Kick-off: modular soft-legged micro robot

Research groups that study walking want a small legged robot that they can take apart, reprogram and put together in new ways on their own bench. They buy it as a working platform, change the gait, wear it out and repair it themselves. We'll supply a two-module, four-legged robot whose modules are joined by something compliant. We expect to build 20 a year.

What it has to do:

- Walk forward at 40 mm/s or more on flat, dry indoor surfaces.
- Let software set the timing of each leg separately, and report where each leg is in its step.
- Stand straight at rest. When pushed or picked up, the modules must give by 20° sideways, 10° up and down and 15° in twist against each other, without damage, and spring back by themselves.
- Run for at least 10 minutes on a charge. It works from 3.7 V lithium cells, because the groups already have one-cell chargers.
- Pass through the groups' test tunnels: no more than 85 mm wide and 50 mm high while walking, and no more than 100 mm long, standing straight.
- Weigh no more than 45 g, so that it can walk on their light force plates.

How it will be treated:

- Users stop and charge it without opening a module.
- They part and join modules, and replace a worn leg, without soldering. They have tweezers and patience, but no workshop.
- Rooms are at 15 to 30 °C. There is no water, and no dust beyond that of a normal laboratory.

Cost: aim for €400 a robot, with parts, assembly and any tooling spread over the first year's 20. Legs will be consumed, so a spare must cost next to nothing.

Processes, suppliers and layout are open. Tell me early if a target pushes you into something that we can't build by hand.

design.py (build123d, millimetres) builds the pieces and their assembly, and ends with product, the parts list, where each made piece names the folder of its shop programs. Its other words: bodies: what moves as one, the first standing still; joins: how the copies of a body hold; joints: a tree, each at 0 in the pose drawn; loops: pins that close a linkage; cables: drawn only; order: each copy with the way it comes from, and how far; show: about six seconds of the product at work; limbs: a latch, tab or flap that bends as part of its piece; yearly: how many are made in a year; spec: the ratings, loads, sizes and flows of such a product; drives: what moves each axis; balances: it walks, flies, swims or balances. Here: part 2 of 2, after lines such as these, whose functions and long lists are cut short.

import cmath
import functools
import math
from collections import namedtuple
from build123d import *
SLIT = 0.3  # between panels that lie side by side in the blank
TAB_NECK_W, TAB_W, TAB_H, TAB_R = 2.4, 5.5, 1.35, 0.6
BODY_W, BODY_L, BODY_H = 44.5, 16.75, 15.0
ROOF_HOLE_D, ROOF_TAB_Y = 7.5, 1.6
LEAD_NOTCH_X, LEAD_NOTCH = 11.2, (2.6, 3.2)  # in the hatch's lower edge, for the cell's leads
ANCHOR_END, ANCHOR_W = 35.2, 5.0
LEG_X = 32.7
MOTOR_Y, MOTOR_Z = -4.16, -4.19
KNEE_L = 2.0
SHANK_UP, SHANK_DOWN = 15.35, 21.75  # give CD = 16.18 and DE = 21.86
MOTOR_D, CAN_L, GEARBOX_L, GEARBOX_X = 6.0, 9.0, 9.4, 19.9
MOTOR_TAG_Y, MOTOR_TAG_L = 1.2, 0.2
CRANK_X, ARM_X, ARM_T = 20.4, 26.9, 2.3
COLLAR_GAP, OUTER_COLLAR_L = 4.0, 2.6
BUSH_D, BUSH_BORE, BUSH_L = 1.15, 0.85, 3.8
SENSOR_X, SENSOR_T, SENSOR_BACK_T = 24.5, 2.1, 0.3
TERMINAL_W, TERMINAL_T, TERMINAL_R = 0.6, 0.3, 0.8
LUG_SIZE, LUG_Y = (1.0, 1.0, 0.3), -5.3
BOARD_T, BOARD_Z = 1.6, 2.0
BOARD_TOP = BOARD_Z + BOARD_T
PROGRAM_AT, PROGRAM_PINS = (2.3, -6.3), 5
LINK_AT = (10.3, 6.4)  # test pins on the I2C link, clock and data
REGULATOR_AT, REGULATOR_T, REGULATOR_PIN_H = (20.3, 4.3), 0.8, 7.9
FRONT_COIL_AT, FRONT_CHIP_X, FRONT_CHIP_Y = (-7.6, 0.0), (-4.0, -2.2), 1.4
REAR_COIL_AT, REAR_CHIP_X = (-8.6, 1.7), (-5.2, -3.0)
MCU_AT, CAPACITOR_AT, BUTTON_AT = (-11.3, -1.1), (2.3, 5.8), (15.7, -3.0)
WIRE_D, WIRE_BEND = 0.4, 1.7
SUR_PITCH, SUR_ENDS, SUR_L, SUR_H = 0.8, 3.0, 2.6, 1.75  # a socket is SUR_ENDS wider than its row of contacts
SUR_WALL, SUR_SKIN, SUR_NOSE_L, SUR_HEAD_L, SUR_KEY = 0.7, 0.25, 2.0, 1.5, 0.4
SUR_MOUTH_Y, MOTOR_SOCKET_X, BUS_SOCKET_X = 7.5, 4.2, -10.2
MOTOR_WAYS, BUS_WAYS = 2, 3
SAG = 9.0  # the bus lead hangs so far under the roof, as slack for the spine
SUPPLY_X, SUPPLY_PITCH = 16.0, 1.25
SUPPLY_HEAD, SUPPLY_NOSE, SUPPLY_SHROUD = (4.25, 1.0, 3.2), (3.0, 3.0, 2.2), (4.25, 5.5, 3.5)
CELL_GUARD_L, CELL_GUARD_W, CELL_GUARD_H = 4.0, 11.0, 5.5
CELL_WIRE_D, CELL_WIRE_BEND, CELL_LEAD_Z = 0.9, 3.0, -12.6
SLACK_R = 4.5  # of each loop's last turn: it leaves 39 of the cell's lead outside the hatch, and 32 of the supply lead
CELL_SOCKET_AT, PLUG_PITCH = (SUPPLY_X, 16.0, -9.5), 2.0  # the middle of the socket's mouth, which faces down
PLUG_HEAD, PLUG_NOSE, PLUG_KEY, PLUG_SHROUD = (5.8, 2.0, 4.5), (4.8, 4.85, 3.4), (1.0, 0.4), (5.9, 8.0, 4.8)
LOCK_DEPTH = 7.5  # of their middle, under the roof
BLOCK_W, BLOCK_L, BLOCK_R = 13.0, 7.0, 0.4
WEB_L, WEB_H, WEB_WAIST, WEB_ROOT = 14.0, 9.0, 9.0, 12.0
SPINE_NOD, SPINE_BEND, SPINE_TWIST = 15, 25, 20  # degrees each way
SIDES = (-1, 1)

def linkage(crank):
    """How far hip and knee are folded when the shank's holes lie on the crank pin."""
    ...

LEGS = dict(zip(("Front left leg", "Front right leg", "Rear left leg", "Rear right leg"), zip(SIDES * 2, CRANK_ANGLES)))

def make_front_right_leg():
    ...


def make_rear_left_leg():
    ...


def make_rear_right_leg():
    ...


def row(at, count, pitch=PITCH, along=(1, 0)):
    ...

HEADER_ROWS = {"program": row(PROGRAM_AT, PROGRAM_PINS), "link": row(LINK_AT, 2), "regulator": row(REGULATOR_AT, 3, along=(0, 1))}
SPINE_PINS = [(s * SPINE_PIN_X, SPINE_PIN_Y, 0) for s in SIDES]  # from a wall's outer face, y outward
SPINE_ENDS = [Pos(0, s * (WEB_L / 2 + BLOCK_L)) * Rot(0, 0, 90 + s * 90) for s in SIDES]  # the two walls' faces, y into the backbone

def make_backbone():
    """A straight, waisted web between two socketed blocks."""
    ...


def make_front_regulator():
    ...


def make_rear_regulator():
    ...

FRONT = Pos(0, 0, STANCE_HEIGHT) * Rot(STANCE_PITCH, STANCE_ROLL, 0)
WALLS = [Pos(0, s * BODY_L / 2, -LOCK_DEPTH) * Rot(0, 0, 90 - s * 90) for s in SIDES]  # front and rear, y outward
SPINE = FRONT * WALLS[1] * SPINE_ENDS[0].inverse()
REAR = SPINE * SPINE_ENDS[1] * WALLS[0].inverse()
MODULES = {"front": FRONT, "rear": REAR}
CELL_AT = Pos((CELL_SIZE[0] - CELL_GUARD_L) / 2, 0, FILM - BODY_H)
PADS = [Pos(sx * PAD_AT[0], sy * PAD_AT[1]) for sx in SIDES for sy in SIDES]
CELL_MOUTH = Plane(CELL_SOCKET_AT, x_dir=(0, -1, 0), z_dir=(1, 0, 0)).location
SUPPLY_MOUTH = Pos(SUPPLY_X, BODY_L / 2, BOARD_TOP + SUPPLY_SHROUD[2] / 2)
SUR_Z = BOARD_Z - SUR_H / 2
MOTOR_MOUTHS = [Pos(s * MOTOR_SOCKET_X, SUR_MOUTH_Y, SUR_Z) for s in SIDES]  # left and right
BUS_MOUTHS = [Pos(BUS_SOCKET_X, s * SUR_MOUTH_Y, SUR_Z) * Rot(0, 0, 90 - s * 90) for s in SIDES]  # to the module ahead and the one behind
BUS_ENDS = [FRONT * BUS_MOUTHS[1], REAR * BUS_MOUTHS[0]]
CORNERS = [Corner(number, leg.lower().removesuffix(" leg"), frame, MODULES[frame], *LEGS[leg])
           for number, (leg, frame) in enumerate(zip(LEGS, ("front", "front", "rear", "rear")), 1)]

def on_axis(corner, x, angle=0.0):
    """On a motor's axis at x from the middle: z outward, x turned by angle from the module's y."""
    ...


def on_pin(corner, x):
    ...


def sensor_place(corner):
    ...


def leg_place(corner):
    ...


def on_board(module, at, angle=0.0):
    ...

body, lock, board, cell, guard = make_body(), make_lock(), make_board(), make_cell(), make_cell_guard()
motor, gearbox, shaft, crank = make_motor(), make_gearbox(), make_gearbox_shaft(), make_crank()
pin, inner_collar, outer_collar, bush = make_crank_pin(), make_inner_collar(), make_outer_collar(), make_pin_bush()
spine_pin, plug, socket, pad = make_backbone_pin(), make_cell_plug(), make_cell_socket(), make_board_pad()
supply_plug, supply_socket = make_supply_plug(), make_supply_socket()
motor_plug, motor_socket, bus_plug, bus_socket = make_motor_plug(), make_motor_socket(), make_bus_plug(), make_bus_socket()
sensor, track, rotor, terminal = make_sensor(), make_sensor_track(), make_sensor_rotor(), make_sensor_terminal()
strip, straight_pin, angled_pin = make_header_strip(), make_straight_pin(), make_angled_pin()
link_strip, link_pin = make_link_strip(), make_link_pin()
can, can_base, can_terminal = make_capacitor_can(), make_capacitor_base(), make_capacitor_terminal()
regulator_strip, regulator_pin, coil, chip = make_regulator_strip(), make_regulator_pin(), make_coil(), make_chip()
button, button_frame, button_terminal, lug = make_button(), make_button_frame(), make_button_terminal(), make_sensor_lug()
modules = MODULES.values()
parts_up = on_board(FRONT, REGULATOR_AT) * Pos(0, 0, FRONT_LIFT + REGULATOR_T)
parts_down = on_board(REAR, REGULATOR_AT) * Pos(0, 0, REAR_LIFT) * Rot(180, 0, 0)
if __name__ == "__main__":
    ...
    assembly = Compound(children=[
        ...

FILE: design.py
        leg_place(CORNERS[1]) * make_front_right_leg(),  # Front right leg-1
        leg_place(CORNERS[2]) * make_rear_left_leg(),  # Rear left leg-1
        leg_place(CORNERS[3]) * make_rear_right_leg(),  # Rear right leg-1
        *[m * wall * lock for m in modules for wall in WALLS],  # Lock
        SPINE * make_backbone(),  # Backbone-1
        *[SPINE * end * Pos(x, y, -BLOCK_W / 2) * spine_pin for end in SPINE_ENDS for x, y, _ in SPINE_PINS],  # Backbone pin
        *[m * CELL_AT * cell for m in modules],  # Cell
        *[m * CELL_AT * guard for m in modules],  # Cell guard
        *[m * CELL_MOUTH * plug for m in modules],  # Cell plug
        *[m * CELL_MOUTH * socket for m in modules],  # Cell socket
        *[m * SUPPLY_MOUTH * supply_plug for m in modules],  # Supply plug
        *[m * SUPPLY_MOUTH * supply_socket for m in modules],  # Supply socket
        *[m * mouth * motor_plug for m in modules for mouth in MOTOR_MOUTHS],  # Motor plug
        *[m * mouth * motor_socket for m in modules for mouth in MOTOR_MOUTHS],  # Motor socket
        *[mouth * bus_plug for mouth in BUS_ENDS],  # Bus plug
        *[m * mouth * bus_socket for m in modules for mouth in BUS_MOUTHS],  # Bus socket
        *[on_axis(c, GEARBOX_X, 90) * motor for c in CORNERS],  # Motor
        *[on_axis(c, GEARBOX_X) * gearbox for c in CORNERS],  # Gearbox
        *[on_axis(c, GEARBOX_X, c.crank) * shaft for c in CORNERS],  # Gearbox shaft
        *[on_axis(c, CRANK_X, c.crank) * crank for c in CORNERS],  # Crank
        *[on_pin(c, ARM_X) * pin for c in CORNERS],  # Crank pin
        *[on_pin(c, LEG_X - BUSH_L / 2) * bush for c in CORNERS],  # Pin bush
        *[on_pin(c, ARM_X + ARM_T) * inner_collar for c in CORNERS],  # Inner collar
        *[on_pin(c, LEG_X + COLLAR_GAP / 2) * outer_collar for c in CORNERS],  # Outer collar
        *[sensor_place(c) * sensor for c in CORNERS],  # Sensor
        *[sensor_place(c) * track for c in CORNERS],  # Sensor track
        *[on_axis(c, SENSOR_X, c.crank) * rotor for c in CORNERS],  # Sensor rotor
        *[c.module * Pos(0, y) * Rot(0, 0, 90 - c.side * 90) * terminal for c in CORNERS for y, _ in row((MOTOR_Y, 0), 3)],  # Sensor terminal
        *[sensor_place(c) * lug for c in CORNERS],  # Sensor lug
        *[m * Pos(0, 0, BOARD_Z) * board for m in modules],  # Board
        *[m * place * pad for m in modules for place in PADS],  # Board pad
        *[on_board(m, PROGRAM_AT) * strip for m in modules],  # Header strip
        *[on_board(FRONT, at) * angled_pin for at in HEADER_ROWS["program"]],  # Angled pin
        *[on_board(REAR, at) * straight_pin for at in HEADER_ROWS["program"]],  # Straight pin
        *[on_board(m, LINK_AT) * link_strip for m in modules],  # Link strip
        *[on_board(m, at, 180) * link_pin for m in modules for at in HEADER_ROWS["link"]],  # Link pin
        *[on_board(m, CAPACITOR_AT) * can for m in modules],  # Capacitor can
        *[on_board(m, CAPACITOR_AT) * can_base for m in modules],  # Capacitor base
        *[on_board(m, CAPACITOR_AT, angle) * can_terminal for m in modules for angle in (0, 180)],  # Capacitor terminal
        *[on_board(m, BUTTON_AT) * button for m in modules],  # Button
        *[on_board(m, BUTTON_AT) * button_frame for m in modules],  # Button frame
        *[on_board(m, BUTTON_AT, angle) * button_terminal for m in modules for angle in (0, 180)],  # Button terminal
        *[on_board(m, REGULATOR_AT, 90) * regulator_strip for m in modules],  # Regulator strip
        *[on_board(m, at) * regulator_pin for m in modules for at in HEADER_ROWS["regulator"]],  # Regulator pin
        on_board(FRONT, REGULATOR_AT) * make_front_regulator(),  # Front regulator-1
        parts_up * Pos(FRONT_COIL_AT) * coil,  # Front coil-1
        *[parts_up * Pos(x, s * FRONT_CHIP_Y) * chip for x in FRONT_CHIP_X for s in SIDES],  # Front chip
        on_board(REAR, REGULATOR_AT) * make_rear_regulator(),  # Rear regulator-1
        parts_down * Pos(REAR_COIL_AT) * coil,  # Rear coil-1
        *[parts_down * Pos(x, 0) * chip for x in REAR_CHIP_X],  # Rear chip
    ])


# ---------------------------------------------------------------- product


def point(place, x=0.0, y=0.0, z=0.0):
    return list((place * Pos(x, y, z)).position)


def way(place, x=0.0, y=0.0, z=0.0):
    return list((place * Pos(x, y, z)).position - place.position)


def copies(piece, number, each=1):
    """The copies of a piece that belong to the module or corner of that number."""
    return [f"{piece}-{each * (number - 1) + k + 1}" for k in range(each)]


def made(piece, material, finish, **more):
    return {piece: {"folder": piece.lower().replace(" ", "_"), "material": material, "finish": finish, **more}}


def unit(name, **parts):
    """The parts of one bought unit, each as (material, finish, grams)."""
    return {part.replace("_", " "): {"bought": name, "material": m, "finish": f, "grams": g} for part, (m, f, g) in parts.items()}


BLUE_FILM, SILICONE, YELLOW = "#0c9bea clear plastic", "#e4eaee plastic", "#e6ee28 plastic"
BLACK, TAN, GREEN, FERRITE, BUS_WIRE = "#161616 plastic", "#b08a4a plastic", "#1f8a46 plastic", "#2b2a2c plastic", "#1b2a78 rubber"
PIECES = {
    **made("Body", "acetate", BLUE_FILM, flexible=True),
    **{name: entry for leg in LEGS for name, entry in made(leg, "acetate", BLUE_FILM, flexible=True).items()},
    **made("Lock", "silicone", SILICONE),
    **made("Backbone", "silicone", SILICONE),
    **made("Backbone pin", "stainless steel 304", "stainless steel"),
    **made("Crank", "PETG", "#77777f plastic"),
    **made("Crank pin", "stainless spring steel 301", "stainless steel"),
    **made("Pin bush", "PTFE", YELLOW),
    **made("Inner collar", "silicone", YELLOW),
    **made("Outer collar", "silicone", YELLOW),
    **made("Board", "FR4", BLACK),
    **made("Board pad", "acrylic", BLACK),
    **unit("coreless DC gear motor, 136:1 planetary, 6 x 19 mm, 6 V, 0.4 A stall",
           Motor=("steel", "nickel", 0.85), Gearbox=("LCP", BLACK, 0.35), Gearbox_shaft=("PA6", "white plastic", 0.05)),
    **unit("hollow-shaft rotary position sensor, potentiometer 10k, 330 degrees, 11 x 12 x 2.1",
           Sensor=("PBT", "#ecebdd plastic", 0.24), Sensor_track=("bakelite", "#3a3d38 plastic", 0.04), Sensor_rotor=("PBT", BLACK, 0.05),
           Sensor_terminal=("brass", "silver", 0.01), Sensor_lug=("brass", "silver", 0.003)),
    **unit("lithium polymer cell 701225, 3.7 V 150 mAh 15C with protection circuit and thermistor",
           Cell=("aluminium", "aluminium", 4.5), Cell_guard=("polyimide", "#d9b21c plastic", 0.5)),
    **unit("keyed plug JST PHR-2, 2 way, 2 A", Cell_plug=("PA6", BLACK, 0.12)),
    **unit("keyed in-line socket for JST PH, 2 way, 2 A", Cell_socket=("PA6", BLACK, 0.2)),
    **unit("keyed crimp plug Molex PicoBlade 51021-0200, 2 way, 1 A", Supply_plug=("PA6", BLACK, 0.03)),
    **unit("keyed side-entry socket Molex PicoBlade 53048-0210, 2 way, 1 A", Supply_socket=("PA6", BLACK, 0.06)),
    **unit("keyed plug JST 02SUR-32S, 2 way, 0.5 A", Motor_plug=("PA6", BLACK, 0.02)),
    **unit("keyed side-entry socket JST SM02B-SURS-TF, 2 way, 0.5 A", Motor_socket=("PA6", BLACK, 0.03)),
    **unit("keyed plug JST 03SUR-32S, 3 way, 0.5 A", Bus_plug=("PA6", BLACK, 0.025)),
    **unit("keyed side-entry socket JST SM03B-SURS-TF, 3 way, 0.5 A", Bus_socket=("PA6", BLACK, 0.035)),
    **unit("pin header 2.54 mm, 5 way, 3 A",
           Header_strip=("PBT", BLACK, 0.11), Straight_pin=("brass", "gold", 0.04), Angled_pin=("brass", "gold", 0.055)),
    **unit("angled pin header 2.54 mm, 2 way, 3 A", Link_strip=("PBT", BLACK, 0.045), Link_pin=("brass", "gold", 0.045)),
    **unit("electrolytic capacitor 100 uF 16 V, 6.3 x 5.8",
           Capacitor_can=("aluminium", "aluminium", 0.25), Capacitor_base=("PBT", BLACK, 0.04), Capacitor_terminal=("brass", "silver", 0.0007)),
    **unit("tactile button 3.6 x 6 x 4.3, 12 V 50 mA",
           Button=("PA6", BLACK, 0.11), Button_frame=("steel", "nickel", 0.04), Button_terminal=("brass", "silver", 0.003)),
    **unit("pin header 2.54 mm, 3 way, 3 A", Regulator_strip=("PBT", BLACK, 0.07), Regulator_pin=("brass", "silver", 0.035)),
    **unit("step-up regulator module 5 V 1.4 A, 11.4 x 8.4",
           Front_regulator=("FR4", GREEN, 0.2), Front_coil=("ferrite", FERRITE, 0.14), Front_chip=("ceramic", TAN, 0.015)),
    **unit("step-up regulator module 5 V 1.4 A, 13.1 x 8.1",
           Rear_regulator=("FR4", GREEN, 0.2), Rear_coil=("ferrite", FERRITE, 0.14), Rear_chip=("ceramic", TAN, 0.015)),
}

bodies, joins, joints, limbs, loops, drives, order = {frame: [] for frame in MODULES}, [], [], [], [], [], []


def put(names, come_from, travel):
    return {"put": names, "from": come_from, "travel": travel}


def add_hinge(name, on, moves, at, axis, **more):
    joints.append({"name": name, "type": "hinge", "on": on, "moves": moves, "at": at, "axis": axis, **more})


def swing(corner, fold):
    """The range of a film hinge over one turn of the crank, from where it stands."""
    angles = [getattr(linkage(crank), fold) - getattr(linkage(corner.crank), fold) for crank in range(0, 360, 5)]
    return [math.floor(min(angles) - 0.5), math.ceil(max(angles) + 0.5)]


def add_board(n, frame):
    """The board of module n, with what is soldered to it by hand."""
    module, name, board = MODULES[frame], frame.capitalize(), f"Board-{n}"
    program = [f"Header strip-{n}", *copies("Angled pin" if module is FRONT else "Straight pin", 1, PROGRAM_PINS)]
    link, power = [f"Link strip-{n}", *copies("Link pin", n, 2)], [f"Supply socket-{n}"]
    stand = [f"Regulator strip-{n}", *copies("Regulator pin", n, 3)]
    button = [f"Button-{n}", f"Button frame-{n}", *copies("Button terminal", n, 2)]
    capacitor = [f"Capacitor can-{n}", f"Capacitor base-{n}", *copies("Capacitor terminal", n, 2)]
    step_up = [f"{name} regulator-1", f"{name} coil-1", *copies(f"{name} chip", 1, 4 if module is FRONT else 2)]
    sockets_under = [*copies("Motor socket", n, 2), *copies("Bus socket", n, 2)]
    bodies[frame] += [board, *button, *capacitor, *program, *link, *power, *stand, *step_up, *sockets_under]
    joins.extend([part, board, "solder"] for part in (*button[2:], *capacitor[2:], *program[1:], *link[1:], *power, *stand[1:], *sockets_under))
    joins.extend([step_up[0], pin, "solder"] for pin in stand[1:])
    steps = [put(part, way(module, z=1), 10) for part in (button, capacitor, program, link, power, stand, step_up)]
    order.append({"group": f"{frame} board", "steps": [{"put": [board]}, put(sockets_under, way(module, z=-1), 5), *steps]})


def plug_in(frame, plug, mouth, *contacts):
    """A plug holds by its friction lock and its spring contacts"""
    bodies[frame].append(plug)
    joins.extend([plug, contact, "press"] for contact in contacts)
    return put([plug], way(mouth, y=1), PLUG_SHROUD[1])


def add_leg(corner, body, board):
    """One leg with its motor, sensor and crank; gives the steps that fit it."""
    k, name, frame, module = corner.number, corner.name, corner.frame, corner.module
    leg, crank, pin, bush = f"{name.capitalize()} leg-1", f"Crank-{k}", f"Crank pin-{k}", f"Pin bush-{k}"
    collars = [f"Inner collar-{k}", f"Outer collar-{k}"]
    gearbox, shaft, rotor, terminals = f"Gearbox-{k}", f"Gearbox shaft-{k}", f"Sensor rotor-{k}", copies("Sensor terminal", k, 3)
    sensor = [f"Sensor-{k}", f"Sensor track-{k}", f"Sensor lug-{k}", *terminals]
    bodies[frame] += [f"Motor-{k}", gearbox, *sensor]
    bodies[f"{name} crank"] = [crank, shaft, rotor, pin, bush, *collars]  # the bush turns freely on the pin
    bodies[f"{name} thigh"] = [leg]
    joins.extend([[gearbox, body, "glue"], [crank, shaft, "glue"], [pin, crank, "glue"]])
    joins.append([leg, body, "glue"])  # two tabs locate the flap, and their ears open behind it
    joins.extend([collar, pin, "press"] for collar in collars)
    joins.extend([terminal, board, "solder"] for terminal in terminals)

    links, across, out = linkage(corner.crank), way(module, x=1), way(module, x=corner.side)
    hip, knee, pin_at = (point(module, corner.side * LEG_X, p.real, p.imag) for p in (links.hip, links.knee, links.pin))
    knee_y = (leg_place(corner).inverse() * Pos(knee)).position.Y
    shank = [[-ANCHOR_W, -ANCHOR_W, -SHANK_DOWN - KNEE_L], [ANCHOR_W, knee_y, SHANK_UP + KNEE_L]]
    add_hinge(f"{name} crank", frame, f"{name} crank", point(on_axis(corner, GEARBOX_X)), across)
    add_hinge(f"{name} hip", frame, f"{name} thigh", hip, across, range=swing(corner, "hip_fold"), flexes=leg)
    limbs.append({"name": f"{name} knee", "of": leg, "box": shank, "at": knee, "axis": across, "range": swing(corner, "knee_fold")})
    loops.append({"between": [f"{name} knee", f"{name} crank"], "at": pin_at, "axis": across})
    # At 5 V: a quarter of the stall torque, the torque at the mean 0.2 A that the duty's cap allows, and the free speed at that cap
    drives.append({"joint": f"{name} crank", "by": [gearbox, shaft], "rated": 0.011, "peak": 0.025, "speed": 2250})
    # The sensor rides in on the crank, which centres it; only then are its terminals soldered
    on_crank = [*[put([copy], out, 15) for copy in (pin, collars[0], bush)], put([*sensor, rotor], way(module, x=-corner.side), 15)]
    order.append({"group": f"{name} crank", "steps": [{"put": [crank]}, *on_crank]})
    onto_pin = [way(module, y=2 * TAB_H), way(module, x=corner.side * 20)]
    return [put([f"@{name} crank"], out, 20), {"put": [leg], "path": onto_pin}, put(collars[1:], out, 15)]


def add_module(n, frame):
    module, body, board = MODULES[frame], f"Body-{n}", f"Board-{n}"
    locks, cell, pads = copies("Lock", n, 2), [f"Cell-{n}", f"Cell guard-{n}"], copies("Board pad", n, len(PADS))
    corners = [c for c in CORNERS if c.frame == frame]
    bodies[frame] += [body, *locks, *cell, *pads]
    joins.extend([lock, body, "press"] for lock in locks)
    joins.append([cell[0], body, "rests"])
    joins.extend([pad, face, "glue"] for pad in pads for face in (body, board))
    add_board(n, frame)
    hatch = way(module, y=1)  # it stands open for these steps, and its tabs are locked after them
    steps = [{"put": [body]}, put(locks[:1], hatch, 30)]
    steps += [put([f"{part}-{c.number}" for part in ("Motor", "Gearbox", "Gearbox shaft")], way(module, x=c.side), 40) for c in corners]
    steps += [put(cell, hatch, 25), put(locks[1:], hatch, 15), put(pads, way(module, z=1), 5), put([f"@{frame} board"], way(module, z=1), 15)]
    for corner in corners:
        steps += add_leg(corner, body, board)
    steps += [plug_in(frame, f"Motor plug-{c.number}", module, f"Motor socket-{c.number}") for c in corners]
    order.append({"group": f"{frame} module", "steps": steps})


def add_spine():
    """The spine is passive: its web bends sideways (tilt), nods (lean) and twists (turn) about its middle, and springs back."""
    reach = {"tilt": [-SPINE_BEND, SPINE_BEND], "lean": [-SPINE_NOD, SPINE_NOD], "turn": [-SPINE_TWIST, SPINE_TWIST]}
    # A level floor asks a few degrees of it; the ends of its nod and twist are reached with a module off the floor
    joints.append({"name": "spine", "type": "ball", "on": "front", "moves": "rear", "at": point(SPINE), "axis": way(SPINE, y=1),
                   "range": reach, "flexes": "Backbone-1", "lifted": True})
    bodies["front"].append("Backbone-1")
    for end, (frame, lock) in enumerate(zip(MODULES, ("Lock-2", "Lock-3")), 1):
        bodies[frame] += copies("Backbone pin", end, 2)
        joins.extend([copy, lock, "press"] for copy in ("Backbone-1", *copies("Backbone pin", end, 2)))
    order.extend([{"put": ["@front module"]}, put(["Backbone-1"], way(FRONT, y=1), 15), put(["@rear module"], way(REAR, y=1), 20),
                  put(copies("Backbone pin", 1, 4), way(SPINE, z=-1), 15)])


def connect():
    """The bus lead, then the supply leads and the cells: nothing is live until all soldering is done."""
    order.extend(plug_in(frame, f"Bus plug-{n}", mouth, f"Bus socket-{n + 1}") for n, (frame, mouth) in enumerate(zip(MODULES, BUS_ENDS), 1))
    for n, (frame, module) in enumerate(MODULES.items(), 1):
        socket, pair = f"Cell socket-{n}", f"{frame} cell plug"
        bodies[pair] = [socket]
        order.append(plug_in(frame, f"Supply plug-{n}", module * SUPPLY_MOUTH, f"Supply socket-{n}"))
        # The mated pair hangs loose between its two leads, and can twist on them
        add_hinge(pair, frame, pair, point(module * CELL_MOUTH), way(module, z=1), slack=True)
        order.extend([put([socket], way(module, z=1), 15), plug_in(pair, f"Cell plug-{n}", module * CELL_MOUTH, socket)])


add_module(1, "front")
add_module(2, "rear")
add_spine()
connect()


def station(frame, at, heading=(0, 0, 1), on=None):
    return [on or frame, point(MODULES[frame], *at), way(MODULES[frame], *heading)]


FORWARD, BACKWARD = (0, -1, 0), (0, 1, 0)
SUR_BACK = SUR_MOUTH_Y + SUR_HEAD_L  # where the wires leave a plug


def motor_leads(corner):
    """From the tags on the motor's end, up through the hole in the roof, out between the two sockets, and round into the plug."""
    frame, side, tag_x = corner.frame, corner.side, GEARBOX_X - GEARBOX_L - CAN_L - MOTOR_TAG_L / 2
    turn_x, turn_y = (MOTOR_SOCKET_X + SUR_PITCH) / 2, SUR_BACK + WIRE_BEND
    for s, colour in zip(SIDES, ("red rubber", "blue rubber")):
        radius = MOTOR_SOCKET_X + s * SUR_PITCH / 2 - turn_x
        lane, contact = side * (turn_x - radius), side * (turn_x + radius)
        through = [station(frame, (side * tag_x, MOTOR_Y, MOTOR_Z + s * MOTOR_TAG_Y), (0, 1, 0.3)), station(frame, (lane, 0.5, -0.8), (0, 1, 1)),
                   station(frame, (lane, ROOF_HOLE_D / 2 + 1.0, SUR_Z), BACKWARD), station(frame, (lane, turn_y, SUR_Z), BACKWARD),
                   station(frame, (side * turn_x, turn_y + radius, SUR_Z), (side, 0, 0)), station(frame, (contact, turn_y, SUR_Z), FORWARD),
                   station(frame, (contact, SUR_BACK, SUR_Z), FORWARD)]
        yield {"d": WIRE_D, "finish": colour, "through": through}


def slack_loop(frame, start, turn, lane, back, rise):
    """One wire's way rearward from start, three quarters round to the right (turn 1) or left (-1), and up (rise 1) or down (-1)
    into the in-line pair's end at the height back. It is the loop's outer wire (lane 1) or its inner one (-1)."""
    (x, y, _), (start_x, _, start_z) = CELL_SOCKET_AT, start
    bend_x, loop_y, end_z = x + turn * CELL_WIRE_BEND, y + SLACK_R, back - rise * CELL_WIRE_BEND
    last_r = SLACK_R + lane * PLUG_PITCH / 2
    side_x, contact = bend_x + turn * last_r, loop_y - last_r
    across = (side_x - start_x, 0, end_z - start_z)
    apex = ((start_x + side_x) / 2, loop_y + math.hypot(*across) / 2, (start_z + end_z) / 2)
    return [station(frame, start, BACKWARD), station(frame, (start_x, loop_y, start_z), BACKWARD), station(frame, apex, tuple(Vector(across).normalized())),
            station(frame, (side_x, loop_y, end_z), FORWARD), station(frame, (bend_x, contact, end_z), (-turn, 0, 0)),
            station(frame, (x, contact, back), (0, 0, rise), on=f"{frame} cell plug")]


def cell_leads(frame):
    """From the cell's taped end out through the notch in the hatch and up into the cell's plug; and the supply lead, from its plug
    on the board down into the in-line socket. The wires keep the loops that they are bent to, clear of floor, legs and backbone."""
    plug_back, socket_back = CELL_SOCKET_AT[2] - PLUG_HEAD[1], CELL_SOCKET_AT[2] + PLUG_SHROUD[1]
    for lane, colour in zip(SIDES, ("red rubber", "black rubber")):
        notch = LEAD_NOTCH_X - lane * (CELL_WIRE_D + SLIT) / 2
        to_plug = [station(frame, (notch, CELL_GUARD_W / 2, CELL_LEAD_Z), BACKWARD),
                   *slack_loop(frame, (notch, BODY_L / 2 + CELL_WIRE_D, CELL_LEAD_Z), 1, lane, plug_back, 1)]
        to_socket = slack_loop(frame, point(SUPPLY_MOUTH, lane * SUPPLY_PITCH / 2, SUPPLY_HEAD[1]), -1, lane, socket_back, -1)
        yield from ({"d": CELL_WIRE_D, "finish": colour, "through": through} for through in (to_plug, to_socket))


def bus_wires():
    """From plug to plug, in a loop beside the backbone."""
    middle = BODY_L / 2 + BLOCK_L + WEB_L / 2
    for x, _ in row((BUS_SOCKET_X, 0), BUS_WAYS, SUR_PITCH):
        through = [station("front", (x, SUR_BACK, SUR_Z), BACKWARD), station("front", (x, middle, -SAG), BACKWARD),
                   station("rear", (x, -SUR_BACK, SUR_Z), BACKWARD)]
        yield {"d": WIRE_D, "finish": BUS_WIRE, "through": through}


def wiper_lead():
    """It hangs from the front left sensor's lug and doubles the wiper's terminal."""
    end = -BODY_W / 2
    through = [station("front", (LUG_SIZE[2] - SENSOR_X, MOTOR_Y, MOTOR_Z + LUG_Y), (0.2, 0, -1)),
               station("front", (end + 1.0, MOTOR_Y / 2, WIRE_BEND - BODY_H), (1, 1, 0)), station("front", (end + 1.5, 0.5, -LOCK_DEPTH)),
               station("front", (end - 0.8, 0, -0.5), (0, -0.5, 1)), station("front", (end - 0.8, MOTOR_Y, BOARD_TOP + TERMINAL_T), (0, -0.3, 1))]
    return {"d": WIRE_D, "finish": BUS_WIRE, "through": through}


# Each module has its own supply:
#   3.7 V, 0.8 A at most: cell, keyed in-line plug and socket, supply lead, keyed plug and socket J5, step-up module.
#     Lifted above the board and parted, the in-line pair stops the module, and frees the cell's plug for a one-cell charger; the hatch stays shut.
#   5 V, 0.45 A mean and 0.63 A peak with both motors stalled: step-up module, to the ATmega328P, the DRV8847 and both sensors.
#   Left and right motor: the two bridges of the DRV8847, by two leads each through the roof to the sockets J3 and J4.
#     A standing motor takes 0.31 A. Shunts of 0.33 ohms trip at 0.45 A, so a bridge chops only on a fault, never at a start.
#     The controller pulses each bridge at 31 kHz, coasting between pulses, with the duty capped at 72%: a mean 0.2 A at stall,
#     which is the gearbox's 25 mN m. It cuts a bridge whose sensor stands still for 0.5 s.
#   Left and right sensor: ADC6 and ADC1, by their own three terminals. The button resets the controller.
#   I2C clock, data and ground: one lead from socket J6 to the next module's J7; the link header J2 has clock and data for a probe.
#   There is no brake, fan or stop button.
cables = [lead for c in CORNERS for lead in motor_leads(c)] + [lead for frame in MODULES for lead in cell_leads(frame)]
cables += [*bus_wires(), wiper_lead()]

# Trot: the cranks take up their phases, diagonal legs together, and then run on.
TROT_PHASES, TROT_STEPS, STEP_SECONDS = (260, 80, 80, 260), 8, 0.65
SWAY = {"spine.tilt": (-4, 4), "spine.lean": (-2, 2), "spine.turn": (-6, 6)}


def trot(step):
    cranks = {f"{c.name} crank": (phase - c.crank) % 360 + 180 * step for c, phase in zip(CORNERS, TROT_PHASES)}
    return {"move": {**cranks, **{joint: ends[step % 2] for joint, ends in SWAY.items()}}, "seconds": STEP_SECONDS, "steady": step > 0}


product = {
    "name": "Two-module soft-backbone walker",
    "yearly": 20,
    "pieces": PIECES,
    "bodies": bodies,
    "joins": joins,
    "joints": joints,
    "limbs": limbs,
    "loops": loops,
    "drives": drives,
    "balances": True,  # as a walker, whose trot lifts two feet at a time; it has no balance control
    "cables": cables,
    "order": order,
    "show": [trot(step) for step in range(TROT_STEPS + 1)],
    "spec": {"grams": 38, "volts": 3.7},
}
